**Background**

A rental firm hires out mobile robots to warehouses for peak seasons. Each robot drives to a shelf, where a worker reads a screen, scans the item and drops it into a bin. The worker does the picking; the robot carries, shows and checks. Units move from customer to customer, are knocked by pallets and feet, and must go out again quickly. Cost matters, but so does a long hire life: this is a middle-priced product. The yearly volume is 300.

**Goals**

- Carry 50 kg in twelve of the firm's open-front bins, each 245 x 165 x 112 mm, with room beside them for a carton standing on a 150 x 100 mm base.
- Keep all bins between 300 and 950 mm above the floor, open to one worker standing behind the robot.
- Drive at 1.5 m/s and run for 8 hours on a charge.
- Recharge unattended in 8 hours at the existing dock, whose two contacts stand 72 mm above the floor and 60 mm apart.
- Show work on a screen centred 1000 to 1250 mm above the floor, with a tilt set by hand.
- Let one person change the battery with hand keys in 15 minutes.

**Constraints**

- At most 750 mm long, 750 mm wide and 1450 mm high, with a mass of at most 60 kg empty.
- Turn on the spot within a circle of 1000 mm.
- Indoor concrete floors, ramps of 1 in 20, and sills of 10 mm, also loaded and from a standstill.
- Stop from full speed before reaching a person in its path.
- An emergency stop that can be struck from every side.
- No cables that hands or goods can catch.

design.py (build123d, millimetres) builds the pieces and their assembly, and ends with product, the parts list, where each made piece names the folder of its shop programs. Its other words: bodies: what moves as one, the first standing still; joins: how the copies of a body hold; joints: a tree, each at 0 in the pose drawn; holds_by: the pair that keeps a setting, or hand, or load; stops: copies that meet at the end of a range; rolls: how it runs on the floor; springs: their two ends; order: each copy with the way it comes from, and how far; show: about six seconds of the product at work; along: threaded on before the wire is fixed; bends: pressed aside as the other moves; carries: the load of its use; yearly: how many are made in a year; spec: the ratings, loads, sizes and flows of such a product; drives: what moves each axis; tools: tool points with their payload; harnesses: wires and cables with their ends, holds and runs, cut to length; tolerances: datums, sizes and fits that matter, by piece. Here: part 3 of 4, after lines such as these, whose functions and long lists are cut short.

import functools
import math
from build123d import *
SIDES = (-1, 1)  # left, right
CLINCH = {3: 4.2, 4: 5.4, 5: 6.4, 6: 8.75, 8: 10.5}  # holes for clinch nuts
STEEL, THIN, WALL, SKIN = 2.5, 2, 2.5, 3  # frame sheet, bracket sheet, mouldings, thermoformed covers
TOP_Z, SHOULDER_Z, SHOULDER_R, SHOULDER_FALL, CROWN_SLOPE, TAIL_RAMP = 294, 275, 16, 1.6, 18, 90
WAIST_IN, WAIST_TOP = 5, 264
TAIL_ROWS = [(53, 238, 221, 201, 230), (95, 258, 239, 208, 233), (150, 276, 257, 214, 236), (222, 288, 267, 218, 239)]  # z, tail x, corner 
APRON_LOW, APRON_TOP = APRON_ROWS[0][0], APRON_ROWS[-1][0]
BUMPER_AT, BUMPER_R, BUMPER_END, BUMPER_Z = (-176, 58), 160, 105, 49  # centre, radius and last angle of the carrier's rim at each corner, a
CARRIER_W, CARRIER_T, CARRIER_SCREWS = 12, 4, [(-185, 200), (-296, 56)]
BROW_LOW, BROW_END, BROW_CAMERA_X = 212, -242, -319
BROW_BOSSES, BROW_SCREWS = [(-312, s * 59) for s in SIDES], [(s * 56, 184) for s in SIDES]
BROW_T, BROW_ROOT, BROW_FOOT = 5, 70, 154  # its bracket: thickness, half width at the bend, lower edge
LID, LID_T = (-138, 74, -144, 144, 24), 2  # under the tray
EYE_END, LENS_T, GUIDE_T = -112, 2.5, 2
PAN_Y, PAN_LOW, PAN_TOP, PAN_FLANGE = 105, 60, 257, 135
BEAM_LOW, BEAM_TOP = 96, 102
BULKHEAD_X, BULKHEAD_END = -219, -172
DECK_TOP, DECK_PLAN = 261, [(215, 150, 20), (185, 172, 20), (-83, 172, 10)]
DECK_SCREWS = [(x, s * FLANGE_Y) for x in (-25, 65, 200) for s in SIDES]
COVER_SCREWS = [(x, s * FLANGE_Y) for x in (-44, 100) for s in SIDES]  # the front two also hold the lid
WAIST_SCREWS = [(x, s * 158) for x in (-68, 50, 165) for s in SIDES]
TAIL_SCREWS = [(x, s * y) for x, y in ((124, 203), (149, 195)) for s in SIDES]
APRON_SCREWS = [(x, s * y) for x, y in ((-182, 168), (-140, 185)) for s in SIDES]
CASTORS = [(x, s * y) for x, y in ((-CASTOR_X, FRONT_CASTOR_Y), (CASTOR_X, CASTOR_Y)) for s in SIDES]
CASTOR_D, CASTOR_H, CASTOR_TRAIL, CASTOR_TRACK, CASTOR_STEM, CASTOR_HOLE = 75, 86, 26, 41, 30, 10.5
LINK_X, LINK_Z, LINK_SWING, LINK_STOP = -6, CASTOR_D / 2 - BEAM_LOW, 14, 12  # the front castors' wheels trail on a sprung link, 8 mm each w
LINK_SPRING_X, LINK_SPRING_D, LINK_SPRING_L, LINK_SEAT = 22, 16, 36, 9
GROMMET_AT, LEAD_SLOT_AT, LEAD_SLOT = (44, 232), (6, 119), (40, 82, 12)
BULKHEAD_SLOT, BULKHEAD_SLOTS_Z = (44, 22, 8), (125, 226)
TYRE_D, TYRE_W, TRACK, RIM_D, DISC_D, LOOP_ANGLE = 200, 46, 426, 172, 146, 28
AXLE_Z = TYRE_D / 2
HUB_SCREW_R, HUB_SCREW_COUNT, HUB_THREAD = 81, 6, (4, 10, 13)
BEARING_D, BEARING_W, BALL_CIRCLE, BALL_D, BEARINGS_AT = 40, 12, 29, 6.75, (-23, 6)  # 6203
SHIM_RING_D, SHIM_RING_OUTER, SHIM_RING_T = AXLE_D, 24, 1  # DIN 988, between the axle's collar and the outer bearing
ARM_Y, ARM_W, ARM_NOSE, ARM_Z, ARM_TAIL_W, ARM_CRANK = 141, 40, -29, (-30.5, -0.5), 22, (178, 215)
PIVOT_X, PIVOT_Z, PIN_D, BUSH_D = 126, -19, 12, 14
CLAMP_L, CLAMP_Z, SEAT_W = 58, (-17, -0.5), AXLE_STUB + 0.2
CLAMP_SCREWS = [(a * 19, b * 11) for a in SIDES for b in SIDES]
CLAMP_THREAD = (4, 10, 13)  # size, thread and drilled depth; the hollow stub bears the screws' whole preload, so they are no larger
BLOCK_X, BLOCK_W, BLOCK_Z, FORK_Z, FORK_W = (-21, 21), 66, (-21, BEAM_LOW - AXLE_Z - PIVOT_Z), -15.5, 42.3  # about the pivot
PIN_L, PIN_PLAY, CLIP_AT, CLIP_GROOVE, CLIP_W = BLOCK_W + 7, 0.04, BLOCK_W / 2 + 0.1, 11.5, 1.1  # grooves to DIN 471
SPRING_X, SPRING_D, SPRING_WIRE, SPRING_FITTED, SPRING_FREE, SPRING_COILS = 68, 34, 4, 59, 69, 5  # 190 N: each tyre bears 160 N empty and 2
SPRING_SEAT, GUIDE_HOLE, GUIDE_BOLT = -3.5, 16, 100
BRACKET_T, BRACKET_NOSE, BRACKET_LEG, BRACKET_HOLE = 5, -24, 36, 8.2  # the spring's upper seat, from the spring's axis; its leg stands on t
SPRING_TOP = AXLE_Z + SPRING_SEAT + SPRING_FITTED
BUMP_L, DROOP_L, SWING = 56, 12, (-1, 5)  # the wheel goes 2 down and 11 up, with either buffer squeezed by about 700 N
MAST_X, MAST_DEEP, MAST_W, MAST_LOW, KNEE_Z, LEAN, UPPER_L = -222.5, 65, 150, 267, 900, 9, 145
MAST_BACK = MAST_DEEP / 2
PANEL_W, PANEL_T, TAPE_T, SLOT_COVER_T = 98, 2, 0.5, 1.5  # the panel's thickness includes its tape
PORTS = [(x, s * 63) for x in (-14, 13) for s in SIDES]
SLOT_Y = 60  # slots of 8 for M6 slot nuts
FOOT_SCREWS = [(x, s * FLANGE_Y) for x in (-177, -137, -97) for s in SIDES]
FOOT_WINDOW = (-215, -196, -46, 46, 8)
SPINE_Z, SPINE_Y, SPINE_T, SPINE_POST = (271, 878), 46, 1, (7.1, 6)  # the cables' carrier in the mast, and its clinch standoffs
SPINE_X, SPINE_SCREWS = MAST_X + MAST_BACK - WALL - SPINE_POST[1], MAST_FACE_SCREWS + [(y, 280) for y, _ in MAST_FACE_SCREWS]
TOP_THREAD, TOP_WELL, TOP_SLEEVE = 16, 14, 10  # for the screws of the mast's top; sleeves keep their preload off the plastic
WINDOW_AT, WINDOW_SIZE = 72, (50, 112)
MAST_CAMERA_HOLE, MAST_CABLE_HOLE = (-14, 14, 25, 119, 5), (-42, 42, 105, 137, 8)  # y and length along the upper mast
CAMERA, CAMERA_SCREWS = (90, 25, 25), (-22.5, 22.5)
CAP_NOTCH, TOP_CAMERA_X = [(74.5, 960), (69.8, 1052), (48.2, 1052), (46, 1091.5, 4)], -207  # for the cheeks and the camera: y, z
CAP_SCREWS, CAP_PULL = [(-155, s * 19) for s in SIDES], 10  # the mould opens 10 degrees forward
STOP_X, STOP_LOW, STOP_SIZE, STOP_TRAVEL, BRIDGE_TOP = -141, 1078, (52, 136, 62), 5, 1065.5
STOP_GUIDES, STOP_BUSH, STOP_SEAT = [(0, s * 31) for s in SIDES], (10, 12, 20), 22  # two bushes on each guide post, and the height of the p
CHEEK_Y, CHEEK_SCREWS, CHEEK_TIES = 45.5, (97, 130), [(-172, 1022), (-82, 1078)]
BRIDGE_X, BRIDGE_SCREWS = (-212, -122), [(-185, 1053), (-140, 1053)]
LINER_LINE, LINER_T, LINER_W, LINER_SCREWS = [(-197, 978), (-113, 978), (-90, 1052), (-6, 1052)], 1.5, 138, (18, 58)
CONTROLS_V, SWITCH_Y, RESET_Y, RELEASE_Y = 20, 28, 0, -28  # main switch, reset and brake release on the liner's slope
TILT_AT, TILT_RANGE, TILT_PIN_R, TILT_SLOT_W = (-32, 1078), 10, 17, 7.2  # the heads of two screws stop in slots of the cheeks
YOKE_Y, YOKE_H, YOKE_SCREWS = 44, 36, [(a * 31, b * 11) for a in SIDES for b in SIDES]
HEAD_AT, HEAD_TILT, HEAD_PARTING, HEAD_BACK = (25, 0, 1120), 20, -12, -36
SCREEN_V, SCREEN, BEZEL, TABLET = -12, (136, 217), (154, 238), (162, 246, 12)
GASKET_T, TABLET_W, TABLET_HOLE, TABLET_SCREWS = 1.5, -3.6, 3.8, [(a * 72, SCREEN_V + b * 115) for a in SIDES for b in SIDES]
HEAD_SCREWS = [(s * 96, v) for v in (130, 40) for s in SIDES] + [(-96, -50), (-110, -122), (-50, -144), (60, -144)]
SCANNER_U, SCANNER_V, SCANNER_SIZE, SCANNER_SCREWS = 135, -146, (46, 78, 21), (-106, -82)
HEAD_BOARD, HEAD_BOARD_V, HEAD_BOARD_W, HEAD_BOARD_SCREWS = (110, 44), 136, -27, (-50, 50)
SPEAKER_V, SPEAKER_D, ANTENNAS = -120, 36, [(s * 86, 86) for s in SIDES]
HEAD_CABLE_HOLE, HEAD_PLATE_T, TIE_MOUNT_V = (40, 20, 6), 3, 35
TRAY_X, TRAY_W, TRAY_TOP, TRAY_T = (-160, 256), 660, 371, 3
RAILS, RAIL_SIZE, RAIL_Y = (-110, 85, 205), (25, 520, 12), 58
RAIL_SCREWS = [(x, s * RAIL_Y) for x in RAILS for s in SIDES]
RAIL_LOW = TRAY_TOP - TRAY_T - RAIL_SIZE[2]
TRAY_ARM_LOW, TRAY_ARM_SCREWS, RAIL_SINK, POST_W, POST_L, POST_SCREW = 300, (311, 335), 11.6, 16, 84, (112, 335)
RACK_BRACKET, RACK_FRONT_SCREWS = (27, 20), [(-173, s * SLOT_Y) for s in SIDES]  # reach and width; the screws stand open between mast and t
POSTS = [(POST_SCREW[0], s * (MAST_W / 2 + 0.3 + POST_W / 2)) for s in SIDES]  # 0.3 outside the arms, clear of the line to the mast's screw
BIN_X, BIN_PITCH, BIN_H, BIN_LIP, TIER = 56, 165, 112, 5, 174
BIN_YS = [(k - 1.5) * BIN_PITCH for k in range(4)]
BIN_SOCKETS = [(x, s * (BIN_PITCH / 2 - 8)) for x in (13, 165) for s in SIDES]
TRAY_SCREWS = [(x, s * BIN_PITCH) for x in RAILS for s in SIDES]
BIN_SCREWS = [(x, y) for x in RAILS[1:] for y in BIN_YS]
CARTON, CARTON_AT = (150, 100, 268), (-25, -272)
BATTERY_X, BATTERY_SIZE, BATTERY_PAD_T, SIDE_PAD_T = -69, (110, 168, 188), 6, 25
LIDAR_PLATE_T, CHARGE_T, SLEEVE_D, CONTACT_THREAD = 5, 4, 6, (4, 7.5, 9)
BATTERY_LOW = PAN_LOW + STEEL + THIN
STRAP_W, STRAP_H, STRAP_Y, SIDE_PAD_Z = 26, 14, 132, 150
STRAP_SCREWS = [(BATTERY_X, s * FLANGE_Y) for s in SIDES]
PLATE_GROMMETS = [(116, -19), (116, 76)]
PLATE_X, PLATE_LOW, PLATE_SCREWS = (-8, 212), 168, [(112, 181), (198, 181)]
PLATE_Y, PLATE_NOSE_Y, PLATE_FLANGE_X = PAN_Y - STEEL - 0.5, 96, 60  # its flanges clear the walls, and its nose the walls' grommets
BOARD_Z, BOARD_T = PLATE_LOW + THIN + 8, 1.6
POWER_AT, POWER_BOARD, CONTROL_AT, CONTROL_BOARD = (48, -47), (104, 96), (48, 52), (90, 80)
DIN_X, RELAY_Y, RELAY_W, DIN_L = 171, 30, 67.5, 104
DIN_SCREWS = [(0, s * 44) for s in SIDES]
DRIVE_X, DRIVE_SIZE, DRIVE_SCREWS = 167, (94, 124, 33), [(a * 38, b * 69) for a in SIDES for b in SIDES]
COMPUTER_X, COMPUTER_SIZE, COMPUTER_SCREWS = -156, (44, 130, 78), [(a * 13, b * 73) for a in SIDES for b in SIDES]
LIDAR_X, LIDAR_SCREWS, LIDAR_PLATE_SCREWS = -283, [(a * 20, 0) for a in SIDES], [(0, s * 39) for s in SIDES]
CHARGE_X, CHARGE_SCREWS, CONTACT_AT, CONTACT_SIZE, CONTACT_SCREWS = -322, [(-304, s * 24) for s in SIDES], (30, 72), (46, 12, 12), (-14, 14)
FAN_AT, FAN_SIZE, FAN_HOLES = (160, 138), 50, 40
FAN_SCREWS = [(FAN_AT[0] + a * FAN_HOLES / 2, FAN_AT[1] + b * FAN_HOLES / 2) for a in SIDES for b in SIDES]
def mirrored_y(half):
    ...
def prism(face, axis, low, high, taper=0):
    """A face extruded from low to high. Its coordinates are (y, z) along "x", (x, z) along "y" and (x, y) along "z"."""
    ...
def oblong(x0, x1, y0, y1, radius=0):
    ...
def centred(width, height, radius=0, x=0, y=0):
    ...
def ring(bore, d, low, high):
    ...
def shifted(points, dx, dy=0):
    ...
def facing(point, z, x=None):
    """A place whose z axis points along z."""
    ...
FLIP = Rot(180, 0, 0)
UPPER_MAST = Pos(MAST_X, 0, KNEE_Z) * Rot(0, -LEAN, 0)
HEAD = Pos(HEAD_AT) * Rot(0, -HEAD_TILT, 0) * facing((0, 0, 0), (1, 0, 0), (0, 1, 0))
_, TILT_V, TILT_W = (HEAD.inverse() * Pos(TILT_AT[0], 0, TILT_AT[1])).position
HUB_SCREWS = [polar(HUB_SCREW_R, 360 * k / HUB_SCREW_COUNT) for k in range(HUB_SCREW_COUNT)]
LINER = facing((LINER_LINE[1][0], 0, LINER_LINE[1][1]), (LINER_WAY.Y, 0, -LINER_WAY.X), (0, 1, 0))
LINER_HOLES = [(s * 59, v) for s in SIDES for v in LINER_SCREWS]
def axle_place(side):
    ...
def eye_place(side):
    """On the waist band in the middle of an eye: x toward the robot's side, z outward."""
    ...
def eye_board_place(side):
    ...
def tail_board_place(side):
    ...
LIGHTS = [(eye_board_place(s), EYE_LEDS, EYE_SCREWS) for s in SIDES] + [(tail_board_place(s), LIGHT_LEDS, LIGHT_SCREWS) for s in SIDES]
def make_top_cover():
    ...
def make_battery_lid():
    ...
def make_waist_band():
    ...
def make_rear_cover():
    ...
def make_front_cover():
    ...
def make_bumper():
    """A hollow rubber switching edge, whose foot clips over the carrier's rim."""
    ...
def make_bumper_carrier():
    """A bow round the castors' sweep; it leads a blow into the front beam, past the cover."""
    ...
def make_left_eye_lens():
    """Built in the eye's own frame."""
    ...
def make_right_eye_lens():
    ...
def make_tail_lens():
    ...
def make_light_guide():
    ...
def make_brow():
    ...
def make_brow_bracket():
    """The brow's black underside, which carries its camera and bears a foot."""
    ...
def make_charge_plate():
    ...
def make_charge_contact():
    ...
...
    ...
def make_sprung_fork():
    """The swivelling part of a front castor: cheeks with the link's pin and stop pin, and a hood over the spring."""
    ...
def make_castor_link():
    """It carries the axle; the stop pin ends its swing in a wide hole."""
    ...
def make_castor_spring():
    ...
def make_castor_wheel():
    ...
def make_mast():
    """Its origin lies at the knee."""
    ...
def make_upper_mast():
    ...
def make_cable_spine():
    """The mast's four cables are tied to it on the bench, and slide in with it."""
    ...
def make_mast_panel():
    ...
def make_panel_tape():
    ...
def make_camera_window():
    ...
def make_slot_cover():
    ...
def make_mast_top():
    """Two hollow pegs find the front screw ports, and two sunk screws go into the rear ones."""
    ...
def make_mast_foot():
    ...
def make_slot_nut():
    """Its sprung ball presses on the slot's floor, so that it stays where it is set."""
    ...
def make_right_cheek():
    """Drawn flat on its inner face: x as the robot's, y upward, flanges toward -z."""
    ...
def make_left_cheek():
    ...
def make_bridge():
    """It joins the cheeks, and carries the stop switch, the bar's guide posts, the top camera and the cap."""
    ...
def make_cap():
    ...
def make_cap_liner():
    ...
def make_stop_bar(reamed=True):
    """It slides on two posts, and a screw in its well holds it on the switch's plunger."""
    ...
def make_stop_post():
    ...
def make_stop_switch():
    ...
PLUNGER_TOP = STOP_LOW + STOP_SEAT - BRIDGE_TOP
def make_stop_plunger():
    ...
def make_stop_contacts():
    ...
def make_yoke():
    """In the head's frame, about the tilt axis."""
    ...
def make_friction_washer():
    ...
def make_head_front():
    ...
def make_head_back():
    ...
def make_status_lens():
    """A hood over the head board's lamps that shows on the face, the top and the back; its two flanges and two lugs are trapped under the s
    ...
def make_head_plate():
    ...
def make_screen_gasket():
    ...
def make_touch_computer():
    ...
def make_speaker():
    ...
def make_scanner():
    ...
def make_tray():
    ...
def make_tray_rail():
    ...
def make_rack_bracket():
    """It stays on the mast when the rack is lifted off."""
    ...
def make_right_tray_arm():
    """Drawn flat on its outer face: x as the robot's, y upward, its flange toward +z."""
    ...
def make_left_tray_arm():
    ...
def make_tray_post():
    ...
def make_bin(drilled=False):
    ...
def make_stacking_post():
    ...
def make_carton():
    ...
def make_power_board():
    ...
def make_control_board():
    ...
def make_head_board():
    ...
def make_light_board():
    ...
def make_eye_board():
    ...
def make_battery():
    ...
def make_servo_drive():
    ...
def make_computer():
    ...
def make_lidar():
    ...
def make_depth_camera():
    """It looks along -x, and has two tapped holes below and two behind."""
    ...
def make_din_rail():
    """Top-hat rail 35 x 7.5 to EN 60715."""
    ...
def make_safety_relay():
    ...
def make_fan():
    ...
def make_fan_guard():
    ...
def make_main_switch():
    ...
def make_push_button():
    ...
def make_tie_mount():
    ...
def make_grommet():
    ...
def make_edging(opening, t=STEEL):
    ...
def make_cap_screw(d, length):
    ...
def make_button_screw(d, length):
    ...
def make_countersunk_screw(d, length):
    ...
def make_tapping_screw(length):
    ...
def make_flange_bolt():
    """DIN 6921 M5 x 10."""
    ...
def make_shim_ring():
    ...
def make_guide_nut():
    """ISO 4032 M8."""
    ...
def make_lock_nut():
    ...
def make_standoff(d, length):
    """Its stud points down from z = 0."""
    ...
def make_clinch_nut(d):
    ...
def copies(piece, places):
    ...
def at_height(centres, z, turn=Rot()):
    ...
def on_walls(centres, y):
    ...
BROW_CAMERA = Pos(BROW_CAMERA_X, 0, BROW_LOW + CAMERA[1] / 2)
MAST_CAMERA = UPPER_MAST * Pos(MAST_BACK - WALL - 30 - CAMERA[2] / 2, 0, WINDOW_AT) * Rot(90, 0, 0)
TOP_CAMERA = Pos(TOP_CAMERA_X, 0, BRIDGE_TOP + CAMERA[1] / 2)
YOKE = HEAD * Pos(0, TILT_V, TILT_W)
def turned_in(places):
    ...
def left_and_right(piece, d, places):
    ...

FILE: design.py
CLINCHED = [  # the sheet piece, the thread and the places of its clinch nuts
    *left_and_right("pan half", 6, at_height(FOOT_SCREWS, PAN_TOP - STEEL, FLIP)),
    *left_and_right("pan half", 5, at_height(DECK_SCREWS + STRAP_SCREWS, PAN_TOP - STEEL, FLIP)),
    ("Right pan half-1", 4, turned_in(on_walls(FAN_SCREWS, PAN_Y - STEEL)[4:])),
    ("Bulkhead-1", 5, [facing((BULKHEAD_X + STEEL, *p), (1, 0, 0)) for p in BROW_SCREWS]),
    ("Electronics plate-1", 3, at_height(board_posts(), PLATE_LOW, FLIP)),
    ("Electronics plate-1", 4, at_height(shifted(DIN_SCREWS, DIN_X, RELAY_Y), PLATE_LOW, FLIP) + turned_in(on_walls(PLATE_SCREWS, PLATE_Y - THIN))),
    ("Bridge-1", 4, at_height(CAP_SCREWS, BRIDGE_TOP - STEEL, FLIP) + turned_in(on_walls(BRIDGE_SCREWS, CHEEK_Y - STEEL))),
    *left_and_right("cheek", 4, [LINER * place for place in at_height(LINER_HOLES, -LINER_T - STEEL, FLIP)]),
    ("Yoke-1", 4, [YOKE * place for place in at_height(YOKE_SCREWS, HEAD_BACK - TILT_W - STEEL, FLIP) + [facing((s * (YOKE_Y - STEEL), 0, -TILT_PIN_R), (-s, 0, 0)) for s in SIDES]]),
    ("Yoke-1", 8, turned_in(on_walls([TILT_AT], YOKE_Y - STEEL))),
    *left_and_right("tray arm", 5, at_height(RAIL_SCREWS, RAIL_LOW - STEEL, FLIP) + turned_in(on_walls([POST_SCREW], MAST_W / 2 - STEEL))),
    *[(f"Rack bracket-{k}", 5, [place]) for k, place in enumerate(at_height(RACK_FRONT_SCREWS, RAIL_LOW - 2 * STEEL, FLIP), 1)],
]


def clinch_nuts(d):
    return [(piece, place) for piece, size, places in CLINCHED if size == d for place in places]


if __name__ == "__main__":
    axles = [axle_place(s) for s in SIDES]
    wheels = [place * Rot(0, 0, LOOP_ANGLE) for place in axles]
    arms = [Pos(0, s * ARM_Y, AXLE_Z) for s in SIDES]
    pivots = [arm * Pos(PIVOT_X, 0, PIVOT_Z) for arm in arms]
    pivot_ends = [pivot * Rot(s * 90, 0, 0) for pivot in pivots for s in SIDES]
    springs = [(SPRING_X, s * ARM_Y) for s in SIDES]
    knee, rearward = Pos(MAST_X, 0, KNEE_Z), Rot(0, 90, 0)
    arm_slots = [Pos(MAST_X + MAST_BACK, s * SLOT_Y, z) * rearward for s in SIDES for z in TRAY_ARM_SCREWS]
    cheek_slots = [UPPER_MAST * Pos(MAST_BACK, s * SLOT_Y, z) * rearward for s in SIDES for z in CHEEK_SCREWS]
    camera_posts = [UPPER_MAST * Pos(MAST_BACK, 0, WINDOW_AT + z) * rearward for z in CAMERA_SCREWS]
    contacts = [facing((CHARGE_X, s * CONTACT_AT[0], CONTACT_AT[1]), (-1, 0, 0), (0, 1, 0)) for s in SIDES]
    stop, stop_guides = Pos(STOP_X, 0, BRIDGE_TOP), shifted(STOP_GUIDES, STOP_X)
    tilt_springs = on_walls([TILT_AT], 2 * CHEEK_Y + STEEL - YOKE_Y)
    castor_tops = at_height(CASTORS[:2], BEAM_TOP) + at_height(CASTORS[2:], AXLE_Z + ARM_Z[1])
    front_castors, rear_castors = at_height(CASTORS[:2], BEAM_LOW, Rot(0, 0, 180)), at_height(CASTORS[2:], CASTOR_H, Rot(0, 0, 180))
    castor_wheels = [facing((x - CASTOR_TRAIL, y + s * CASTOR_TRACK / 2, CASTOR_D / 2), (0, s, 0)) for x, y in CASTORS for s in SIDES]
    tiers = [[Pos(BIN_X, y, TRAY_TOP + k * TIER) for y in BIN_YS] for k in range(3)]
    bin_, m4x8, m4x10, m3x6 = make_bin(), make_button_screw(4, 8), make_button_screw(4, 10), make_button_screw(3, 6)
    assembly = Compound(children=[
        make_left_pan_half(),  # Left pan half-1
        make_right_pan_half(),  # Right pan half-1
        make_front_beam(),  # Front beam-1
        make_rear_beam(),  # Rear beam-1
        make_bulkhead(),  # Bulkhead-1
        make_battery_cradle(),  # Battery cradle-1
        *copies(make_spring_bracket(), at_height(springs, SPRING_TOP)),  # Spring bracket
        *copies(make_clinch_nut(3), [place for _, place in clinch_nuts(3)]),  # M3 clinch nut
        *copies(make_clinch_nut(4), [place for _, place in clinch_nuts(4)]),  # M4 clinch nut
        *copies(make_clinch_nut(5), [place for _, place in clinch_nuts(5)]),  # M5 clinch nut
        *copies(make_clinch_nut(6), [place for _, place in clinch_nuts(6)]),  # M6 clinch nut
        *copies(make_clinch_nut(8), [place for _, place in clinch_nuts(8)]),  # M8 clinch nut
        *copies(make_grommet(), on_walls([GROMMET_AT], PAN_Y - STEEL) + at_height(PLATE_GROMMETS, PLATE_LOW + THIN - STEEL)),  # Grommet
        *copies(make_edging(centred(*LEAD_SLOT)), on_walls([LEAD_SLOT_AT], PAN_Y - STEEL)),  # Motor lead edging
        *copies(make_edging(centred(*BULKHEAD_SLOT)), [facing((BULKHEAD_X + STEEL, 0, z), (-1, 0, 0), (0, 1, 0)) for z in BULKHEAD_SLOTS_Z]),  # Bulkhead edging
        *copies(make_castor_plate(), front_castors),  # Front castor plate
        *copies(make_sprung_fork(), front_castors),  # Front castor fork
        *copies(make_castor_link(), front_castors),  # Front castor link
        *copies(make_castor_spring(), [castor * Pos(LINK_SPRING_X, 0, LINK_Z + LINK_SEAT) for castor in front_castors]),  # Front castor spring
        *copies(make_castor_wheel(), castor_wheels[:4]),  # Front castor wheel
        *copies(make_castor_plate(), rear_castors),  # Castor plate
        *copies(make_castor_fork(), rear_castors),  # Castor fork
        *copies(make_castor_wheel(), castor_wheels[4:]),  # Castor wheel
        *copies(ring(10.5, 20, 0, 2), castor_tops),  # Castor washer
        *copies(make_lock_nut(), [top * Pos(0, 0, 2) for top in castor_tops]),  # Castor nut
        *copies(make_tyre(), wheels),  # Tyre
        *copies(make_hub(), wheels),  # Hub
        *copies(make_magnet_ring(), wheels),  # Magnet rotor
        *copies(make_side_plate(), wheels),  # Side plate
        *copies(make_button_screw(4, 12), [wheel * place for wheel in wheels for place in at_height(HUB_SCREWS, -TYRE_W / 2, FLIP)]),  # Hub screw
        *copies(make_wheel_disc(), wheels),  # Wheel disc
        *copies(make_bearing_inner_ring(), [axle * Pos(0, 0, w) for axle in axles for w in BEARINGS_AT]),  # Bearing inner ring
        *copies(make_bearing_outer_ring(), [axle * Pos(0, 0, w) for axle in axles for w in BEARINGS_AT]),  # Bearing outer ring
        *copies(make_shim_ring(), [axle * Pos(0, 0, BEARINGS_AT[1] - SHIM_RING_T) for axle in axles]),  # Bearing shim
        *copies(make_shaft_seal(), wheels),  # Shaft seal
        *copies(make_motor_axle(), axles),  # Motor axle
        *copies(make_stator_core(), axles),  # Motor stator
        *copies(make_stator_winding(), axles),  # Stator winding
        *copies(make_encoder_reader(), axles),  # Encoder reader
        *copies(make_encoder_ring(), wheels),  # Encoder ring
        *copies(make_brake_body(), axles),  # Brake body
        *copies(make_brake_disc(), wheels),  # Brake disc
        arms[0] * make_left_suspension_arm(),  # Left suspension arm-1
        arms[1] * make_right_suspension_arm(),  # Right suspension arm-1
        *copies(make_axle_clamp(), [arm * FLIP for arm in arms]),  # Axle clamp
        *copies(make_cap_screw(CLAMP_THREAD[0], 25), [arm * place for arm in arms for place in at_height(CLAMP_SCREWS, -CLAMP_Z[0])]),  # Clamp screw
        *copies(make_pivot_block(), pivots),  # Pivot block
        *copies(make_pivot_pin(), pivot_ends[::2]),  # Pivot pin
        *copies(make_pivot_bush(), [end * Pos(0, 0, ARM_W / 2) for end in pivot_ends]),  # Pivot bush
        *copies(make_circlip(), [end * Pos(0, 0, CLIP_AT + 0.05) for end in pivot_ends]),  # Circlip
        *copies(make_cap_screw(6, 45), at_height(block_screws(), AXLE_Z + PIVOT_Z + BLOCK_Z[0], FLIP)),  # Block screw
        *copies(make_spring(), at_height(springs, AXLE_Z + SPRING_SEAT)),  # Spring
        *copies(make_bump_stop(), at_height(springs, SPRING_TOP - BUMP_L)),  # Bump stop
        *copies(make_droop_stop(), at_height(springs, SPRING_TOP - GUIDE_BOLT + 2)),  # Droop stop
        *copies(ring(10.5, 20, 0, 2), at_height(springs, SPRING_TOP - GUIDE_BOLT)),  # Stop washer
        *copies(make_guide_bolt(), at_height(springs, SPRING_TOP - GUIDE_BOLT, FLIP)),  # Guide bolt
        *copies(make_guide_nut(), at_height(springs, SPRING_TOP + BRACKET_T)),  # Guide nut
        Pos(BATTERY_X, 0, BATTERY_LOW) * make_battery(),  # Battery-1
        Pos(BATTERY_X, 0, PAN_TOP - BATTERY_PAD_T) * make_battery_pad(),  # Battery pad-1
        *copies(make_side_pad(), turned_in(on_walls([(BATTERY_X, SIDE_PAD_Z)], PAN_Y - STEEL))),  # Side pad
        make_battery_strap(),  # Battery strap-1
        *copies(make_cap_screw(5, 10), at_height(STRAP_SCREWS, PAN_TOP + THIN)),  # Strap screw
        Pos(DRIVE_X, 0, BEAM_TOP) * make_servo_drive(),  # Servo drive-1
        *copies(m4x8, at_height(shifted(DRIVE_SCREWS, DRIVE_X), BEAM_TOP + 3)),  # Drive screw
        Pos(COMPUTER_X, 0, BEAM_TOP) * make_computer(),  # Navigation computer-1
        *copies(m4x8, at_height(shifted(COMPUTER_SCREWS, COMPUTER_X), BEAM_TOP + 3)),  # Computer screw
        make_electronics_plate(),  # Electronics plate-1
        *copies(m4x8, on_walls(PLATE_SCREWS, PAN_Y)),  # Plate screw
        *copies(make_standoff(3, 8), at_height(board_posts(), PLATE_LOW + THIN)),  # Board standoff
        Pos(*POWER_AT, BOARD_Z) * make_power_board(),  # Power board-1
        Pos(*CONTROL_AT, BOARD_Z) * make_control_board(),  # Control board-1
        *copies(m3x6, at_height(board_posts(), BOARD_Z + BOARD_T)),  # Board screw
        Pos(DIN_X, RELAY_Y, PLATE_LOW + THIN) * make_din_rail(),  # DIN rail-1
        *copies(make_button_screw(4, 6), at_height(shifted(DIN_SCREWS, DIN_X, RELAY_Y), PLATE_LOW + THIN + 1)),  # DIN screw
        Pos(DIN_X, RELAY_Y, PLATE_LOW + THIN) * make_safety_relay(),  # Safety relay-1
        facing((FAN_AT[0], PAN_Y, FAN_AT[1]), (0, 1, 0), (1, 0, 0)) * make_fan(),  # Fan-1
        facing((FAN_AT[0], PAN_Y + 15, FAN_AT[1]), (0, 1, 0), (1, 0, 0)) * make_fan_guard(),  # Fan guard-1
        *copies(make_button_screw(4, 25), on_walls(FAN_SCREWS, PAN_Y + 16.5)[4:]),  # Fan screw
        Pos(LIDAR_X, 0, BEAM_TOP) * make_lidar_plate(),  # Lidar plate-1
        Pos(LIDAR_X, 0, BEAM_TOP + LIDAR_PLATE_T) * make_lidar(),  # Lidar-1
        *copies(m4x10, at_height(shifted(LIDAR_SCREWS, LIDAR_X), BEAM_TOP, FLIP)),  # Lidar screw
        *copies(make_cap_screw(5, 10), at_height(shifted(LIDAR_PLATE_SCREWS, LIDAR_X), BEAM_TOP + LIDAR_PLATE_T)),  # Lidar plate screw
        make_charge_plate(),  # Charge plate-1
        *copies(make_charge_contact(), contacts),  # Charge contact
        *copies(ring(4.3, SLEEVE_D, -CHARGE_T, 0), [contact * Pos(x, 0) for contact in contacts for x in CONTACT_SCREWS]),  # Contact sleeve
        *copies(m4x10, [contact * Pos(x, 0, -CHARGE_T) * FLIP for contact in contacts for x in CONTACT_SCREWS]),  # Contact screw
        *copies(m4x8, at_height(CHARGE_SCREWS, BEAM_LOW - CHARGE_T, FLIP)),  # Charge plate screw
        make_deck(),  # Deck-1
        *copies(make_cap_screw(5, 10), at_height(DECK_SCREWS, DECK_TOP)),  # Deck screw
        *copies(make_standoff(4, 30), at_height(COVER_SCREWS, DECK_TOP)),  # Top standoff
        *copies(make_standoff(4, 40), at_height(APRON_SCREWS, BEAM_TOP) + at_height(TAIL_SCREWS, BEAM_LOW, FLIP)),  # Cover standoff
        make_front_cover(),  # Front cover-1
        Pos(0, 0, BUMPER_Z) * make_bumper(),  # Bumper-1
        Pos(0, 0, BUMPER_Z) * make_bumper_carrier(),  # Bumper carrier-1
        *copies(ring(6.4, 14, 0, BEAM_LOW - BUMPER_Z - CARRIER_T / 2), at_height(mirrored_y(CARRIER_SCREWS), BUMPER_Z + CARRIER_T / 2)),  # Carrier spacer
        *copies(make_cap_screw(6, 55), at_height(mirrored_y(CARRIER_SCREWS), BUMPER_Z - CARRIER_T / 2, FLIP)),  # Carrier screw
        make_rear_cover(),  # Rear cover-1
        *copies(m4x8, at_height(APRON_SCREWS, APRON_TOP) + at_height(TAIL_SCREWS, TAIL_ROWS[0][0], FLIP)),  # Cover screw
        make_waist_band(),  # Waist band-1
        *copies(m4x8, at_height(WAIST_SCREWS, WAIST_TOP)),  # Waist screw
        eye_place(-1) * make_left_eye_lens(),  # Left eye lens-1
        eye_place(1) * make_right_eye_lens(),  # Right eye lens-1
        *copies(make_light_guide(), [eye_place(s) * Pos(0, 0, LENS_T) for s in SIDES]),  # Light guide
        make_tail_lens(),  # Tail lens-1
        *copies(make_eye_board(), [eye_board_place(s) * Pos(0, 0, -BOARD_T) for s in SIDES]),  # Eye board
        *copies(make_light_board(), [tail_board_place(s) * Pos(0, 0, -BOARD_T) for s in SIDES]),  # Light board
        *copies(make_tapping_screw(8), [place * Pos(*p, -BOARD_T) * FLIP for place, _, screws in LIGHTS for p in screws]),  # Light screw
        make_top_cover(),  # Top cover-1
        *copies(m4x8, at_height(COVER_SCREWS[2:], TOP_Z)),  # Top screw
        Pos(0, 0, TOP_Z) * make_battery_lid(),  # Battery lid-1
        *copies(make_button_screw(4, 12), at_height(COVER_SCREWS[:2], TOP_Z + LID_T)),  # Lid screw
        make_brow(),  # Brow-1
        make_brow_bracket(),  # Brow bracket-1
        *copies(make_tapping_screw(13), at_height(BROW_BOSSES, BROW_LOW - BROW_T, FLIP)),  # Brow screw
        *copies(make_button_screw(5, 12), [facing((BULKHEAD_X - BROW_T, *p), (-1, 0, 0)) for p in BROW_SCREWS]),  # Brow bracket screw
        *copies(make_depth_camera(), [BROW_CAMERA, MAST_CAMERA, TOP_CAMERA]),  # Depth camera
        *copies(make_standoff(3, 30), [post * Pos(0, 0, -WALL - 30) for post in camera_posts]),  # Camera standoff
        *copies(make_button_screw(3, 10), at_height([(BROW_CAMERA_X, y) for y in CAMERA_SCREWS], BROW_LOW - BROW_T, FLIP)),  # Brow camera screw
        *copies(m3x6, camera_posts + at_height([(TOP_CAMERA_X, y) for y in CAMERA_SCREWS], BRIDGE_TOP - STEEL, FLIP)),  # Camera screw
        make_mast_foot(),  # Mast foot-1
        Pos(0, 0, PAN_TOP) * make_edging(oblong(*FOOT_WINDOW), MAST_LOW - PAN_TOP),  # Foot edging-1
        *copies(make_cap_screw(6, 20), at_height(FOOT_SCREWS, MAST_LOW)),  # Foot screw
        *copies(make_cap_screw(8, 30), at_height(shifted(PORTS, MAST_X), PAN_TOP, FLIP)),  # Mast screw
        knee * make_mast(),  # Mast-1
        UPPER_MAST * make_upper_mast(),  # Upper mast-1
        UPPER_MAST * facing((MAST_BACK - WALL, 0, 0), (1, 0, 0), (0, 1, 0)) * make_edging(oblong(*MAST_CABLE_HOLE)),  # Mast edging-1
        UPPER_MAST * Pos(0, 0, UPPER_L) * make_mast_top(),  # Mast top-1
        *copies(ring(8.2, TOP_SLEEVE, 0, WALL), [UPPER_MAST * place for place in at_height(PORTS[2:], UPPER_L)]),  # Mast top sleeve
        *copies(make_cap_screw(8, 16), [UPPER_MAST * place for place in at_height(PORTS[2:], UPPER_L + WALL)]),  # Mast top screw
        make_cable_spine(),  # Cable spine-1
        *copies(ring(4, SPINE_POST[0], 0, SPINE_POST[1]), [Pos(SPINE_X, *p) * rearward for p in SPINE_SCREWS]),  # Spine standoff
        *copies(make_panel_tape(), [knee * Pos(0, s * (PANEL_W / 2 - 10)) for s in SIDES]),  # Panel tape
        knee * make_mast_panel(),  # Mast panel-1
        UPPER_MAST * facing((PANEL_T - MAST_BACK, 0, WINDOW_AT), (-1, 0, 0), (0, 1, 0)) * make_camera_window(),  # Camera window-1
        *copies(make_slot_cover(), [knee * Pos(0, s * SLOT_Y) for s in SIDES]),  # Slot cover
        *copies(m4x8, [Pos(MAST_X + MAST_BACK, *p) * rearward for p in SPINE_SCREWS]),  # Mast face screw
        *copies(make_slot_nut(), [slot * Pos(0, 0, -WALL) for slot in arm_slots + cheek_slots]),  # Slot nut
        *copies(make_cap_screw(6, 10), [slot * Pos(0, 0, STEEL) for slot in arm_slots + cheek_slots]),  # Slot screw
        facing((0, -CHEEK_Y, 0), (0, -1, 0), (1, 0, 0)) * make_left_cheek(),  # Left cheek-1
        facing((0, CHEEK_Y, 0), (0, -1, 0), (1, 0, 0)) * make_right_cheek(),  # Right cheek-1
        make_bridge(),  # Bridge-1
        *copies(m4x8, on_walls(BRIDGE_SCREWS, CHEEK_Y + STEEL)),  # Bridge screw
        stop * make_stop_switch(),  # Emergency stop switch-1
        stop * make_stop_plunger(),  # Emergency stop plunger-1
        stop * ring(22, 29, -STEEL - 6, -STEEL),  # Emergency stop nut-1
        stop * make_stop_contacts(),  # Emergency stop contacts-1
        Pos(STOP_X, 0, STOP_LOW) * make_stop_bar(),  # Emergency stop bar-1
        *copies(ring(*STOP_BUSH[:2], 0, STOP_BUSH[2]), at_height(stop_guides, STOP_LOW + STOP_BUSH[2]) + at_height(stop_guides, STOP_LOW)),  # Bar bush
        Pos(STOP_X, 0, STOP_LOW + STOP_SEAT + WALL) * m4x10,  # Bar screw-1
        *copies(make_stop_post(), at_height(stop_guides, BRIDGE_TOP)),  # Guide post
        *copies(make_flange_bolt(), at_height(stop_guides, BRIDGE_TOP - STEEL, FLIP)),  # Guide post screw
        make_cap(),  # Cap-1
        *copies(m4x8, at_height(CAP_SCREWS, BRIDGE_TOP + WALL)),  # Cap screw
        make_cap_liner(),  # Cap liner-1
        *copies(m4x8, [LINER * Pos(*p) for p in LINER_HOLES]),  # Liner screw
        LINER * Pos(SWITCH_Y, CONTROLS_V) * make_main_switch(),  # Main switch-1
        LINER * Pos(RESET_Y, CONTROLS_V) * make_push_button(),  # Reset button-1
        LINER * Pos(RELEASE_Y, CONTROLS_V) * make_push_button(),  # Brake release button-1
        YOKE * make_yoke(),  # Yoke-1
        *copies(make_friction_washer(), on_walls([TILT_AT], YOKE_Y) + on_walls([TILT_AT], CHEEK_Y + STEEL)),  # Friction washer
        *copies(ring(8.2, 16, 0, 1), tilt_springs),  # Disc spring
        *copies(make_cap_screw(8, 16), [spring * Pos(0, 0, 1) for spring in tilt_springs]),  # Tilt screw
        *copies(make_cap_screw(4, 6), [YOKE * facing((s * YOKE_Y, 0, -TILT_PIN_R), (s, 0, 0)) for s in SIDES]),  # Tilt stop screw
        *copies(make_button_screw(4, 12), [HEAD * place for place in at_height(shifted(YOKE_SCREWS, 0, TILT_V), HEAD_BACK + WALL + HEAD_PLATE_T)]),  # Yoke screw
        HEAD * make_head_back(),  # Head back-1
        HEAD * make_head_front(),  # Head front-1
        HEAD * Pos(0, 0, HEAD_BACK + WALL) * make_head_plate(),  # Head plate-1
        HEAD * Pos(0, TIE_MOUNT_V, HEAD_BACK + WALL + HEAD_PLATE_T) * make_tie_mount(),  # Tie mount-1
        HEAD * Pos(0, SCREEN_V, -WALL - GASKET_T) * make_screen_gasket(),  # Screen gasket-1
        HEAD * Pos(0, SCREEN_V, TABLET_W) * make_touch_computer(),  # Touch computer-1
        HEAD * Pos(0, SCREEN_V, TABLET_W) * prism(centred(*SCREEN), "z", -1, 0),  # Touch screen-1
        *copies(make_cap_screw(3, 8), [HEAD * place for place in at_height(TABLET_SCREWS, TABLET_W - TABLET[2] - WALL, FLIP)]),  # Touch computer screw

        HEAD * make_status_lens(),  # Status lens-1
        HEAD * Pos(0, HEAD_BOARD_V, HEAD_BOARD_W) * make_head_board(),  # Head board-1
        *copies(make_tapping_screw(8), [HEAD * Pos(u, HEAD_BOARD_V, HEAD_BOARD_W + BOARD_T) for u in HEAD_BOARD_SCREWS]),  # Head board screw
        HEAD * Pos(SCANNER_U, SCANNER_V, HEAD_PARTING) * make_scanner(),  # Barcode reader-1
        *copies(make_cap_screw(3, 8), [HEAD * Pos(SCANNER_U, v, HEAD_PARTING - WALL) * FLIP for v in SCANNER_SCREWS]),  # Reader screw
        HEAD * Pos(0, SPEAKER_V, HEAD_BACK + WALL) * make_speaker(),  # Speaker-1
        *copies(prism(centred(12, 44, 1), "z", 0, 1), [HEAD * place for place in at_height(ANTENNAS, HEAD_BACK + WALL)]),  # Antenna
        *copies(make_tapping_screw(9.5), [HEAD * place for place in at_height(HEAD_SCREWS, HEAD_PARTING - WALL, FLIP)]),  # Head screw
        *copies(make_tray_post(), at_height(POSTS, DECK_TOP)),  # Tray post
        *copies(make_cap_screw(5, 16), at_height(POSTS, PAN_TOP, FLIP)),  # Post screw
        *copies(make_cap_screw(5, 25), on_walls([POST_SCREW], POSTS[1][1] + POST_W / 2)),  # Rack screw
        *copies(make_rack_bracket(), [Pos(0, s * SLOT_Y) for s in SIDES]),  # Rack bracket
        *copies(make_cap_screw(5, 10), at_height(RACK_FRONT_SCREWS, RAIL_LOW)),  # Rack front screw
        facing((0, -MAST_W / 2, 0), (0, -1, 0), (1, 0, 0)) * make_left_tray_arm(),  # Left tray arm-1
        facing((0, MAST_W / 2, 0), (0, -1, 0), (1, 0, 0)) * make_right_tray_arm(),  # Right tray arm-1
        *copies(make_tray_rail(), [Pos(x, 0, TRAY_TOP - TRAY_T) for x in RAILS]),  # Tray rail
        *copies(make_countersunk_screw(5, 20), at_height(RAIL_SCREWS, TRAY_TOP - TRAY_T - 0.2)),  # Rail screw
        Pos(0, 0, TRAY_TOP) * make_tray(),  # Tray-1
        *copies(make_button_screw(5, 12), at_height(TRAY_SCREWS, TRAY_TOP)),  # Tray screw
        *copies(make_bin(drilled=True), tiers[0]),  # Red bin
        *copies(bin_, tiers[1]),  # Yellow bin
        *copies(bin_, tiers[2]),  # Blue bin
        *copies(make_button_screw(5, 12), at_height(BIN_SCREWS, TRAY_TOP + 2)),  # Bin screw
        *copies(make_stacking_post(), [place * Pos(*p, BIN_H) for tier in tiers[:2] for place in tier for p in BIN_SOCKETS]),  # Stacking post
        Pos(*CARTON_AT, TRAY_TOP) * make_carton(),  # Carton-1
    ])


def some(name, first, last=None):
    """The copies 1 to first, or first to last."""
    return [f"{name}-{k}" for k in (range(first, last + 1) if last else range(1, first + 1))]


def each(k, *names):
    return [f"{name}-{k}" for name in names]


def share(name, count, k):
    """The k-th set of count copies."""
    return some(name, count * (k - 1) + 1, count * k)


def spot(place, *point):
    return [round(v, 2) for v in (place * Pos(*point)).position]


def way(place, *direction):
    return [round(v, 5) for v in (place * Pos(*direction)).position - place.position]


def put(names, source, travel):
    return {"put": [names] if isinstance(names, str) else names, "from": list(source), "travel": travel}


def led(names, *moves):
    return {"put": [names] if isinstance(names, str) else names, "path": [list(move) for move in moves]}


def group(name, first, *steps):
    return {"group": name, "steps": [{"put": [first] if isinstance(first, str) else first}, *steps]}


def both_sides(name, count, travel, sign=1):
    return [put(share(name, count, k), (0, sign * s, 0), travel) for k, s, _ in DRIVES]


def bought(name, finish, material, grams, **more):
    return {"bought": name, "finish": finish, "material": material, "grams": grams, **more}


def thread(d, start, end, male=False):
    return {"male": male, "d": d, "pitch": {3: 0.5, 4: 0.7, 5: 0.8, 6: 1, 8: 1.25, 10: 1.5, 22: 1.5}[d], "from": list(start), "to": list(end)}


def standoff(d, length):
    return bought(f"hexagon standoff M{d} x {length}, male-female", "nickel", "brass", round(0.018 * d * d * length, 1),
                  threads=[thread(d, (0, 0, 0), (0, 0, -2 * d), True), thread(d, (0, 0, length), (0, 0, length - 2 * d))])


UP, DOWN, FRONT, REAR = (0, 0, 1), (0, 0, -1), (-1, 0, 0), (1, 0, 0)
FACE, NAPE, MAST_UP, MAST_REAR, MAST_FRONT = way(HEAD, *UP), way(HEAD, *DOWN), way(UPPER_MAST, *UP), way(UPPER_MAST, *REAR), way(UPPER_MAST, *FRONT)
DRIVES = [(1, -1, "left"), (2, 1, "right")]
CASTOR_NAMES = [f"{end} {side} castor" for end in ("front", "rear") for side in ("left", "right")]
CASTOR_PARTS = [each(k, "Front castor plate", "Front castor fork", "Front castor link", "Front castor spring") for k in (1, 2)] + [each(k, "Castor plate", "Castor fork") for k in (1, 2)]
CASTOR_WHEELS = some("Front castor wheel", 4) + some("Castor wheel", 4)
CASTOR_LINKS = [f"{name} link" for name in CASTOR_NAMES[:2]]
WHITE, BLACK, GREY, FRAME = "#f1f1ee plastic", "#111113 plastic", "#85878b paint", "#161618 paint"
MOTOR = "frameless outer-rotor hub servo motor 152 x 20 on hollow axle, 24 V 200 W, 6 N m, Hall sensors and encoder 4096 counts"
BRAKE = "spring-applied hub brake 6 N m, 24 V 8 W, 90 x 25.5"
BEARING = "deep-groove ball bearing 6203-2RS C4, 17 x 40 x 12, sealed and greased"  # the wide clearance is for its tight seat
CASTOR = "twin-wheel swivel castor 75, height 86, stem M10 x 30, 75 kg"
SPRUNG_CASTOR = "spring-loaded twin-wheel swivel castor 75, height 96 at 65 N, 7 N/mm, travel 16, stem M10 x 30, 75 kg"
STOP_SWITCH = "emergency stop switch 22 mm without head, plunger with M4 insert, latching, pull release, 2 NC"
BIN = "open-front stacking bin 245 x 165 x 112"
PAN, ARMS = each(1, "Left pan half", "Right pan half"), each(1, "Left suspension arm", "Right suspension arm")
NUTS = [(f"M{d} clinch nut-{k}", piece, tuple(way(place, *UP))) for d in CLINCH for k, (piece, place) in enumerate(clinch_nuts(d), 1)]
KIT = ("Motor stator", "Motor axle", "Stator winding", "Encoder reader")
CONTROLS = each(1, "Main switch", "Reset button", "Brake release button")

# The folded S355 pieces (spring and rack brackets, cheeks, bridge, yoke, tray arms) are of the cold-forming grade S355MC to EN 10149-2
MADE = {
    ("steel DC01", FRAME): ["Left pan half", "Right pan half", "Bulkhead", "Battery cradle"],
    ("mild steel S235", FRAME): ["Front beam"],
    ("structural steel S355", FRAME): ["Rear beam", "Bumper carrier", "Spring bracket", "Rack bracket"],
    ("steel DC01", "zinc steel"): ["Battery strap", "Electronics plate"],
    ("structural steel S355", "zinc steel"): ["Left cheek", "Right cheek", "Bridge", "Yoke"],
    ("structural steel S355", GREY): ["Left tray arm", "Right tray arm"],
    ("aluminium 5052-H32", "aluminium"): ["Deck", "Lidar plate", "Head plate", "Cable spine"],
    ("aluminium 5052-H32", GREY): ["Tray"],
    ("aluminium 5052-H32", FRAME): ["Cap liner", "Brow bracket"],
    ("aluminium 6061-T6", "aluminium"): ["Mast foot", "Tray rail"],
    ("aluminium 6061-T6", "black anodised aluminium"): ["Left suspension arm", "Right suspension arm", "Axle clamp", "Pivot block", "Side plate"],
    ("aluminium 6061-T6", FRAME): ["Tray post"],
    ("aluminium 6061-T6", "#8c1020 paint"): ["Hub"],
    ("aluminium 6063-T6", GREY): ["Mast", "Upper mast"],
    ("stainless steel 303", "stainless steel"): ["Pivot pin", "Guide post"],
    ("spring steel", "blackened steel"): ["Spring"],
    ("brass C360", "nickel"): ["Charge contact"],
    ("phosphor bronze", "bronze"): ["Friction washer"],
    ("ABS", WHITE): ["Top cover", "Battery lid", "Front cover", "Rear cover", "Wheel disc", "Mast panel"],
    ("ABS", BLACK): ["Waist band", "Charge plate"],
    ("PC-ABS", WHITE): ["Brow", "Cap", "Head front", "Head back"],
    ("PC-ABS", "#85878b plastic"): ["Mast top"],
    ("PC-ABS", "#c4121f plastic"): ["Emergency stop bar"],
    ("PC", "#8e1020 plastic"): ["Left eye lens", "Right eye lens", "Tail lens"],
    ("acrylic", "#fff4e6 plastic"): ["Light guide"],
    ("acrylic", BLACK): ["Camera window"],
    ("resin", "#b4ffd2 plastic"): ["Status lens"],
    ("rubber EPDM", "black rubber"): ["Slot cover"],
    ("FR4", "green"): ["Power board", "Control board", "Head board", "Light board", "Eye board"],
    ("foam", "dark grey foam"): ["Battery pad", "Side pad", "Screen gasket"],  # drawn as cut; fitted, they are squeezed by 25 to 30%
}
STANDARD = {
    "ISO4762 M4x25 class 8.8 with thread lock, tightened to 2.5 N m": ["Clamp screw"],  # crosswise, so that the gap under the clamp stays even
    "ISO4762 M8x30 with thread lock": ["Mast screw"], "ISO4762 M8x16 with nylon patch": ["Tilt screw", "Mast top screw"],
    "ISO4762 M6x55 with thread lock": ["Carrier screw"], "ISO4762 M6x45 with thread lock": ["Block screw"], "ISO4762 M6x20 with thread lock": ["Foot screw"], "ISO4762 M6x10 with thread lock": ["Slot screw"],
    "ISO4762 M5x25 with nylon patch": ["Rack screw"], "ISO4762 M5x16 with thread lock": ["Post screw"],
    "ISO4762 M5x10 with nylon patch": ["Deck screw", "Lidar plate screw", "Strap screw", "Rack front screw"],
    "ISO4762 M4x6 with thread lock": ["Tilt stop screw"], "ISO4762 M3x8 with nylon patch": ["Reader screw", "Touch computer screw"],
    "ISO10642 M5x20 with thread lock": ["Rail screw"], "ISO7380 M5x12 with thread lock": ["Tray screw", "Bin screw", "Brow bracket screw"],
    "ISO7380 M4x25 with nylon patch": ["Fan screw"], "ISO7380 M4x12 with nylon patch": ["Hub screw", "Yoke screw", "Lid screw"], "ISO7380 M4x10 with nylon patch": ["Lidar screw", "Contact screw", "Bar screw"],
    "ISO7380 M4x8 with nylon patch": ["Drive screw", "Computer screw", "Plate screw", "Mast face screw", "Bridge screw", "Liner screw",
                                      "Charge plate screw", "Cover screw", "Waist screw", "Top screw", "Cap screw"],
    "ISO7380 M4x6 with thread lock": ["DIN screw"], "ISO7380 M3x10 with thread lock": ["Brow camera screw"], "ISO7380 M3x6 with thread lock": ["Board screw", "Camera screw"],
    "TAPPING 2.9x13": ["Brow screw"], "TAPPING 2.9x9.5": ["Head screw"], "TAPPING 2.9x8": ["Light screw", "Head board screw"], "STANDOFF M4x6": ["Spine standoff"],
    "ISO4032 M8 with thread lock": ["Guide nut"], "ISO7040 M10": ["Castor nut"], "ISO7089 M10": ["Stop washer", "Castor washer"], **{f"CLINCH M{d}": [f"M{d} clinch nut"] for d in (3, 4, 5, 6)},
}
UNITS = {
    "Castor plate": bought(CASTOR, "zinc steel", "steel", 57, threads=[thread(10, (0, 0, 0), (0, 0, CASTOR_STEM), True)]),
    "Castor fork": bought(CASTOR, BLACK, "PA6", 67),
    "Castor wheel": bought(CASTOR, "#26262a plastic", "PA6", 51),
    "Front castor plate": bought(SPRUNG_CASTOR, "zinc steel", "steel", 57, threads=[thread(10, (0, 0, 0), (0, 0, CASTOR_STEM), True)]),
    "Front castor fork": bought(SPRUNG_CASTOR, FRAME, "aluminium", 62),
    "Front castor link": bought(SPRUNG_CASTOR, FRAME, "aluminium", 42),
    "Front castor spring": bought(SPRUNG_CASTOR, "blackened steel", "spring steel", 9),
    "Front castor wheel": bought(SPRUNG_CASTOR, "#26262a plastic", "PA6", 51),
    "M8 clinch nut": bought("self-clinching nut M8, for a hole of 10.5", "zinc steel", "steel", 3.6, threads=[thread(8, (0, 0, 5.5), (0, 0, -0.9))]),
    "Guide post screw": bought("hex flange bolt M5 x 10, class 8.8, zinc plated, DIN 6921, with thread lock", "zinc steel", "steel", 4.2, threads=[thread(5, (0, 0, 0), (0, 0, -10), True)]),
    "Carrier spacer": bought("round spacer 14 x 6.4 x 45", "black anodised aluminium", "aluminium", 15),
    "Bumper": bought("clip-on switching safety edge 16 x 30, 535 long, switches at 4 of its 20 mm stroke, 8.2 kohm, with lead", "black rubber", "rubber EPDM", 145),
    "Tyre": bought("solid rubber tyre 200 x 46", "black rubber", "rubber", 450),
    "Motor axle": bought(MOTOR, "blackened steel", "steel", 150),
    "Motor stator": bought(MOTOR, "steel", "steel", 880),
    "Stator winding": bought(MOTOR, "copper", "copper", 330),
    "Encoder reader": bought(MOTOR, "#1d6b38 plastic", "FR4", 6),
    "Magnet rotor": bought(MOTOR, "nickel", "steel", 560),
    "Encoder ring": bought("magnetic encoder ring 62 x 50 x 4, 32 pole pairs", "#3a3330 plastic", "ferrite", 16),
    "Brake body": bought(BRAKE, "zinc steel", "steel", 640),
    "Brake disc": bought(BRAKE, "#4a3c30 plastic", "steel with linings", 45),
    "Bearing inner ring": bought(BEARING, "steel", "bearing steel", 21),
    "Bearing outer ring": bought(BEARING, "steel", "bearing steel", 44),
    "Bearing shim": bought("shim ring 17 x 24 x 1, steel, DIN 988", "steel", "steel strip, cold rolled", 1.769),  # chosen in steps of 0.1, to leave the wheel under 0.1 of end play
    "Shaft seal": bought("shaft seal 17 x 30 x 7 A", "black rubber", "rubber NBR", 7),
    "Pivot bush": bought("flanged composite bush 12 x 14 x 12, PTFE lined", "bronze", "steel", 5),
    "Bar bush": bought("plain polymer bush 10 x 12 x 20, self-lubricating", "#3a3a3c plastic", "PA6", 1),
    "Circlip": bought("external circlip DIN 471 12 x 1", "blackened steel", "spring steel", 0.6, flexible=True),
    "Bump stop": bought("hollow polyurethane buffer 22 x 9.7 x 56, 95 Shore A, 350 N/mm", "#b5651d plastic", "polyurethane rubber", 20),
    "Droop stop": bought("hollow polyurethane buffer 22 x 9.7 x 12, 90 Shore A, 700 N/mm", "#b5651d plastic", "polyurethane rubber", 4),
    "Guide bolt": bought("shoulder screw ISO 7379 10 x 100, M8", "blackened steel", "steel", 76, threads=[thread(8, (0, 0, -GUIDE_BOLT), (0, 0, -GUIDE_BOLT - 13), True)]),
    "Panel tape": bought("double-sided foam tape 12 x 0.5", "grey foam", "foam", 3),
    "Tie mount": bought("self-adhesive cable tie mount 19 x 19", BLACK, "PA6", 0.6),
    "Mast top sleeve": bought("compression limiter 8.2 x 10 x 2.5", "zinc steel", "steel", 0.5),
    "Grommet": bought("split rubber grommet 20 x 15, for sheet 2.5", "black rubber", "rubber", 2),  # it opens to let an XT60 through the bare hole
    "Contact sleeve": bought("spacer sleeve 6 x 4.3 x 4", "nickel", "brass", 0.5),  # the charge leads are clamped through it, not through the plastic
    **{f"{where} edging": bought(f"edge protection strip for sheet 2.5, {length} long", "black rubber", "rubber", round(0.02 * length, 1))
       for where, length in (("Bulkhead", 118), ("Motor lead", 223), ("Mast", 218))},
    "Foot edging": bought("edge protection strip for plate 10, 208 long", "black rubber", "rubber", 6),
    "Battery": bought("LiFePO4 battery pack 25.6 V 30 Ah with handle, BMS protection, thermistor, enable input, precharge and a coulomb counter on isolated CAN", "#24467a plastic", "ABS", 6200),
    "Servo drive": bought("dual hub servo drive 24 V, 2 x 15 A, 30 A peak, CAN, two-channel safe torque off (STO), isolated encoder outputs, "
                          "safe brake outputs with reduced holding voltage and a release feed", "black anodised aluminium", "aluminium", 450),
    "Navigation computer": bought("fanless embedded computer 12 V 20 W, with USB, two Ethernet ports and a logic-level UART", "#3b3f45 paint", "aluminium", 620),
    "Safety relay": bought("DIN-rail configurable safety relay 24 V (19 to 30), two-channel inputs for a stop button, a switching edge and a scanner, "
                           "speed monitor for two encoders, field-select and delayed outputs, monitored reset", "#e8c21a plastic", "PA6", 340),
    "Fan": bought("fan 50 x 50 x 15, 12 V 1 W", BLACK, "PBT", 28),
    "Fan guard": bought("wire finger guard 50", "chrome", "steel", 7),
    "Main switch": bought("snap-in rocker switch 19 x 13, 6 A", BLACK, "PA6", 5),
    **{name: bought("snap-in push button 12 mm, momentary, 1 NO, 2 A", BLACK, "PA6", 4) for name in ("Reset button", "Brake release button")},
    "Lidar": bought("2D safety lidar scanner 905 nm, 270 degrees, 25 m, protective field 3 m, 24 V (17 to 30) 4 W, Ethernet, two OSSD outputs, two pairs of field-select inputs",
                    BLACK, "PC", 250, threads=[thread(4, (*p, 0), (*p, 8)) for p in LIDAR_SCREWS]),
    "Depth camera": bought("stereo depth camera 90 x 25 x 25, USB 5 V 2 W, screw-lock USB-C socket in the middle of its back", BLACK, "aluminium", 72,
                           threads=[thread(3, *ends) for y in CAMERA_SCREWS for ends in (((0, y, -12.5), (0, y, -5.5)), ((12.5, y, 0), (5.5, y, 0)))]),
    "Board standoff": standoff(3, 8), "Camera standoff": standoff(3, 30), "Top standoff": standoff(4, 30), "Cover standoff": standoff(4, 40),
    "DIN rail": bought("top-hat rail EN 60715 35 x 7.5, 104 long", "zinc steel", "steel", 35),
    "Slot nut": bought("slot nut 8, M6, with sprung ball", "zinc steel", "steel", 9, threads=[thread(6, (0, 0, 0), (0, 0, -5))]),
    "Emergency stop switch": bought(STOP_SWITCH, BLACK, "PA6", 14, threads=[thread(22, (0, 0, -13), (0, 0, -0.5), True)]),
    "Emergency stop plunger": bought(STOP_SWITCH, BLACK, "PA6", 10, threads=[thread(4, (0, 0, PLUNGER_TOP), (0, 0, PLUNGER_TOP - 10))]),
    "Emergency stop nut": bought(STOP_SWITCH, "grey plastic", "PA6", 4, threads=[thread(22, (0, 0, -STEEL - 6), (0, 0, -STEEL))]),
    "Emergency stop contacts": bought(STOP_SWITCH, "grey plastic", "PA6", 28),
    "Disc spring": bought("disc spring A 16 x 8.2 x 0.9, free height 1.25", "blackened steel", "spring steel", 1),  # set to 1 mm it presses with 970 N, for 5 N m at the head; a cone drawn flat
    "Touch computer": bought("10.1 inch touch panel computer with radio and Ethernet, 5 V 8 W", "#fafafa plastic", "PC", 480,
                             threads=[thread(3, (*p, -TABLET[2]), (*p, 7 - TABLET[2])) for p in shifted(TABLET_SCREWS, 0, -SCREEN_V)]),
    "Touch screen": bought("10.1 inch touch panel computer with radio and Ethernet, 5 V 8 W", "#cfe8ff plastic", "glass", 70),
    "Barcode reader": bought("barcode imager module 46 x 21 x 78, 5 V 1 W", "#a50f1c plastic", "ABS", 60, threads=[thread(3, (0, v - SCANNER_V, 0), (0, v - SCANNER_V, 8)) for v in SCANNER_SCREWS]),
    "Speaker": bought("speaker 36 mm, 8 ohm 2 W", BLACK, "ABS", 12),
    "Antenna": bought("self-adhesive Wi-Fi antenna 44 x 12", BLACK, "FR4", 1),
    "Red bin": bought(BIN, "#d50a0a plastic", "PP", 230), "Yellow bin": bought(BIN, "#e6b00a plastic", "PP", 230), "Blue bin": bought(BIN, "#1448e0 plastic", "PP", 230),
    "Stacking post": bought("stacking post 60 for open-front bins", BLACK, "PP", 7),
    "Carton": bought("carton 150 x 100 x 268", "#a07a45 paint", "card", 90, prop=True),
}

# Bought bushes, seals, clinch nuts and stacking posts bring their own oversize or knurl, and are drawn at the size of their holes
JOINS = [
    [*PAN, "weld"], *[[name, half, "weld"] for k, half in enumerate(PAN, 1) for name in each(1, "Front beam", "Rear beam", "Bulkhead", "Battery cradle") + [f"Spring bracket-{k}"]],  # MAG
    *[[name, piece, "press"] for name, piece, _ in NUTS],
    *[[f"{a}-{k}", f"{b}-{k}", how] for k in (1, 2) for a, b, how in (
        ("Tyre", "Hub", "glue"), ("Magnet rotor", "Hub", "glue"), ("Wheel disc", "Hub", "snap"), ("Encoder ring", "Side plate", "glue"),
        ("Shaft seal", "Side plate", "press"), ("Bump stop", "Guide bolt", "press"), ("Droop stop", "Guide bolt", "press"))],
    *[[*each(k, "Motor axle", "Axle clamp"), "clamp"] for k, _, _ in DRIVES],  # clamp and arm are a split housing, drawn shut on the axle's flats
    ["Bumper-1", "Bumper carrier-1", "clamp"],
    *[[name, "Cable spine-1", "press"] for name in some("Spine standoff", 4)],
    *[[f"Bearing outer ring-{2 * k - n}", f"{seat}-{k}", "press"] for k in (1, 2) for n, seat in enumerate(("Hub", "Side plate"))],
    # both inner rings stand still under their load, so they slide onto the axle, where its collar and the shim stop them both ways; its journals are g6, drawn at size
    *[[name, arm, "press"] for k, arm in enumerate(ARMS, 1) for name in share("Pivot bush", 2, k)],
    *[[name, "Emergency stop bar-1", "press"] for name in some("Bar bush", 4)],
    ["Safety relay-1", "DIN rail-1", "snap"],
    *[[name, "Cap liner-1", "snap"] for name in CONTROLS],
    *[[name, base, "glue"] for base, names in {
        "Battery strap-1": ["Battery pad-1"], PAN[0]: ["Side pad-1"], PAN[1]: ["Side pad-2"],
        "Waist band-1": each(1, "Left eye lens", "Right eye lens", "Tail lens"),
        "Left eye lens-1": ["Light guide-1"], "Right eye lens-1": ["Light guide-2"], "Mast-1": some("Panel tape", 2) + some("Slot cover", 2), "Mast panel-1": some("Panel tape", 2),
        "Upper mast-1": ["Camera window-1"], "Head front-1": ["Screen gasket-1"],
        "Head plate-1": ["Tie mount-1"], "Head back-1": each(1, "Head plate", "Speaker") + some("Antenna", 2)}.items() for name in names],
    ["Touch screen-1", "Touch computer-1", "glue"],  # it comes so from its maker
    ["Upper mast-1", "Mast-1", "weld"],  # TIG, dressed flush
    *[[post, f"{colour} bin-{k}", "press"] for n, colours in enumerate((("Red", "Yellow"), ("Yellow", "Blue"))) for colour in colours
      for k in range(1, 5) for post in share("Stacking post", 4, 4 * n + k)],
    ["Carton-1", "Tray-1", "rests"],
]


def castor_steps(k):
    return [put(CASTOR_PARTS[k - 1] + CASTOR_WHEELS[2 * k - 2:2 * k], DOWN, 60), put(f"Castor washer-{k}", UP, 25), put(f"Castor nut-{k}", UP, 25)]


def drive_steps(k, s, side):
    """A fixture guides the stator by its axle against the magnets' pull."""
    out, inward = (0, s, 0), (0, -s, 0)
    bearing = [each(2 * k - n, "Bearing outer ring", "Bearing inner ring") for n in (0, 1)]
    return [
        group(f"{side} side plate", f"Side plate-{k}", put(f"Shaft seal-{k}", out, 30), put(bearing[1], out, 20), put(f"Encoder ring-{k}", out, 15)),
        group(f"{side} stator", each(k, *KIT), put(f"Bearing shim-{k}", out, 20)),
        group(f"{side} wheel", f"Hub-{k}", put(f"Tyre-{k}", out, 55), put(f"Magnet rotor-{k}", inward, 40),
              put(bearing[0], inward, 45), put(f"@{side} stator", inward, 50), put(f"@{side} side plate", inward, 100), put(share("Hub screw", HUB_SCREW_COUNT, k), inward, 20),
              put(each(k, "Brake body", "Brake disc"), inward, 80), put(f"Wheel disc-{k}", out, 15)),
        group(f"{side} guide bolt", f"Guide bolt-{k}", put(f"Stop washer-{k}", UP, 140), put(f"Droop stop-{k}", UP, 140)),
        group(f"{side} drive", ARMS[k - 1], *[put(f"Pivot bush-{2 * k - n}", (0, y, 0), 20) for n, y in enumerate(SIDES)],
              put(f"Pivot block-{k}", DOWN, 40), put(f"Pivot pin-{k}", out, 80), put(share("Circlip", 2, k), FRONT, 20), *castor_steps(k + 2),
              put(f"@{side} wheel", UP, 30), put(f"Axle clamp-{k}", UP, 60), put(share("Clamp screw", 4, k), UP, 45), put(f"Spring-{k}", UP, 20),
              put(f"@{side} guide bolt", DOWN, 150), put(f"Bump stop-{k}", UP, 80)),
        put(f"@{side} drive", DOWN, 200), put(share("Block screw", 4, k), DOWN, 50), put(f"Guide nut-{k}", UP, 20),
    ]


def light_steps(lens_name, place, lamps, screws):
    return [put(f"{lens_name}-1", way(place, *UP), 40), put(lamps, way(place, *DOWN), 20), put(some("Light screw", *screws), way(place, *DOWN), 15)]


def with_nuts(piece):
    """A sheet piece gets its clinch nuts on the press before it is built in."""
    own = [(name, source) for name, host, source in NUTS if host == piece]
    return group(piece.lower().removesuffix("-1"), piece, *[put([name for name, source in own if source == side], side, 6) for side in dict.fromkeys(source for _, source in own)])


ORDER = [
    *[with_nuts(piece) for piece in dict.fromkeys(piece for piece, _, _ in CLINCHED)],
    {"put": ["@left pan half"]}, put("@right pan half", (0, 1, 0), 20), put("Battery cradle-1", UP, 220), put(each(1, "Front beam", "Rear beam"), DOWN, 60), put("@bulkhead", UP, 170),
    *both_sides("Spring bracket", 1, 60), *both_sides("Grommet", 1, 15), *both_sides("Motor lead edging", 1, 15), put(some("Bulkhead edging", 2), FRONT, 15),
    *[step for drive in DRIVES for step in drive_steps(*drive)],
    *castor_steps(1), *castor_steps(2),
    put("Servo drive-1", UP, 170), put(some("Drive screw", 4), UP, 20), put("Navigation computer-1", UP, 170), put(some("Computer screw", 4), UP, 20),
    put("Fan-1", (0, 1, 0), 30), put("Fan guard-1", (0, 1, 0), 20), put(some("Fan screw", 4), (0, 1, 0), 30),
    group("lidar", "Lidar-1", put("Lidar plate-1", DOWN, 10), put(some("Lidar screw", 2), DOWN, 15)), put("@lidar", UP, 30), put(some("Lidar plate screw", 2), UP, 20),
    group("charge plate", "Charge plate-1", put(some("Charge contact", 2), FRONT, 10), put(some("Contact sleeve", 4), REAR, 10), put(some("Contact screw", 4), REAR, 15)),
    put("@charge plate", DOWN, 20), put(some("Charge plate screw", 2), DOWN, 12),
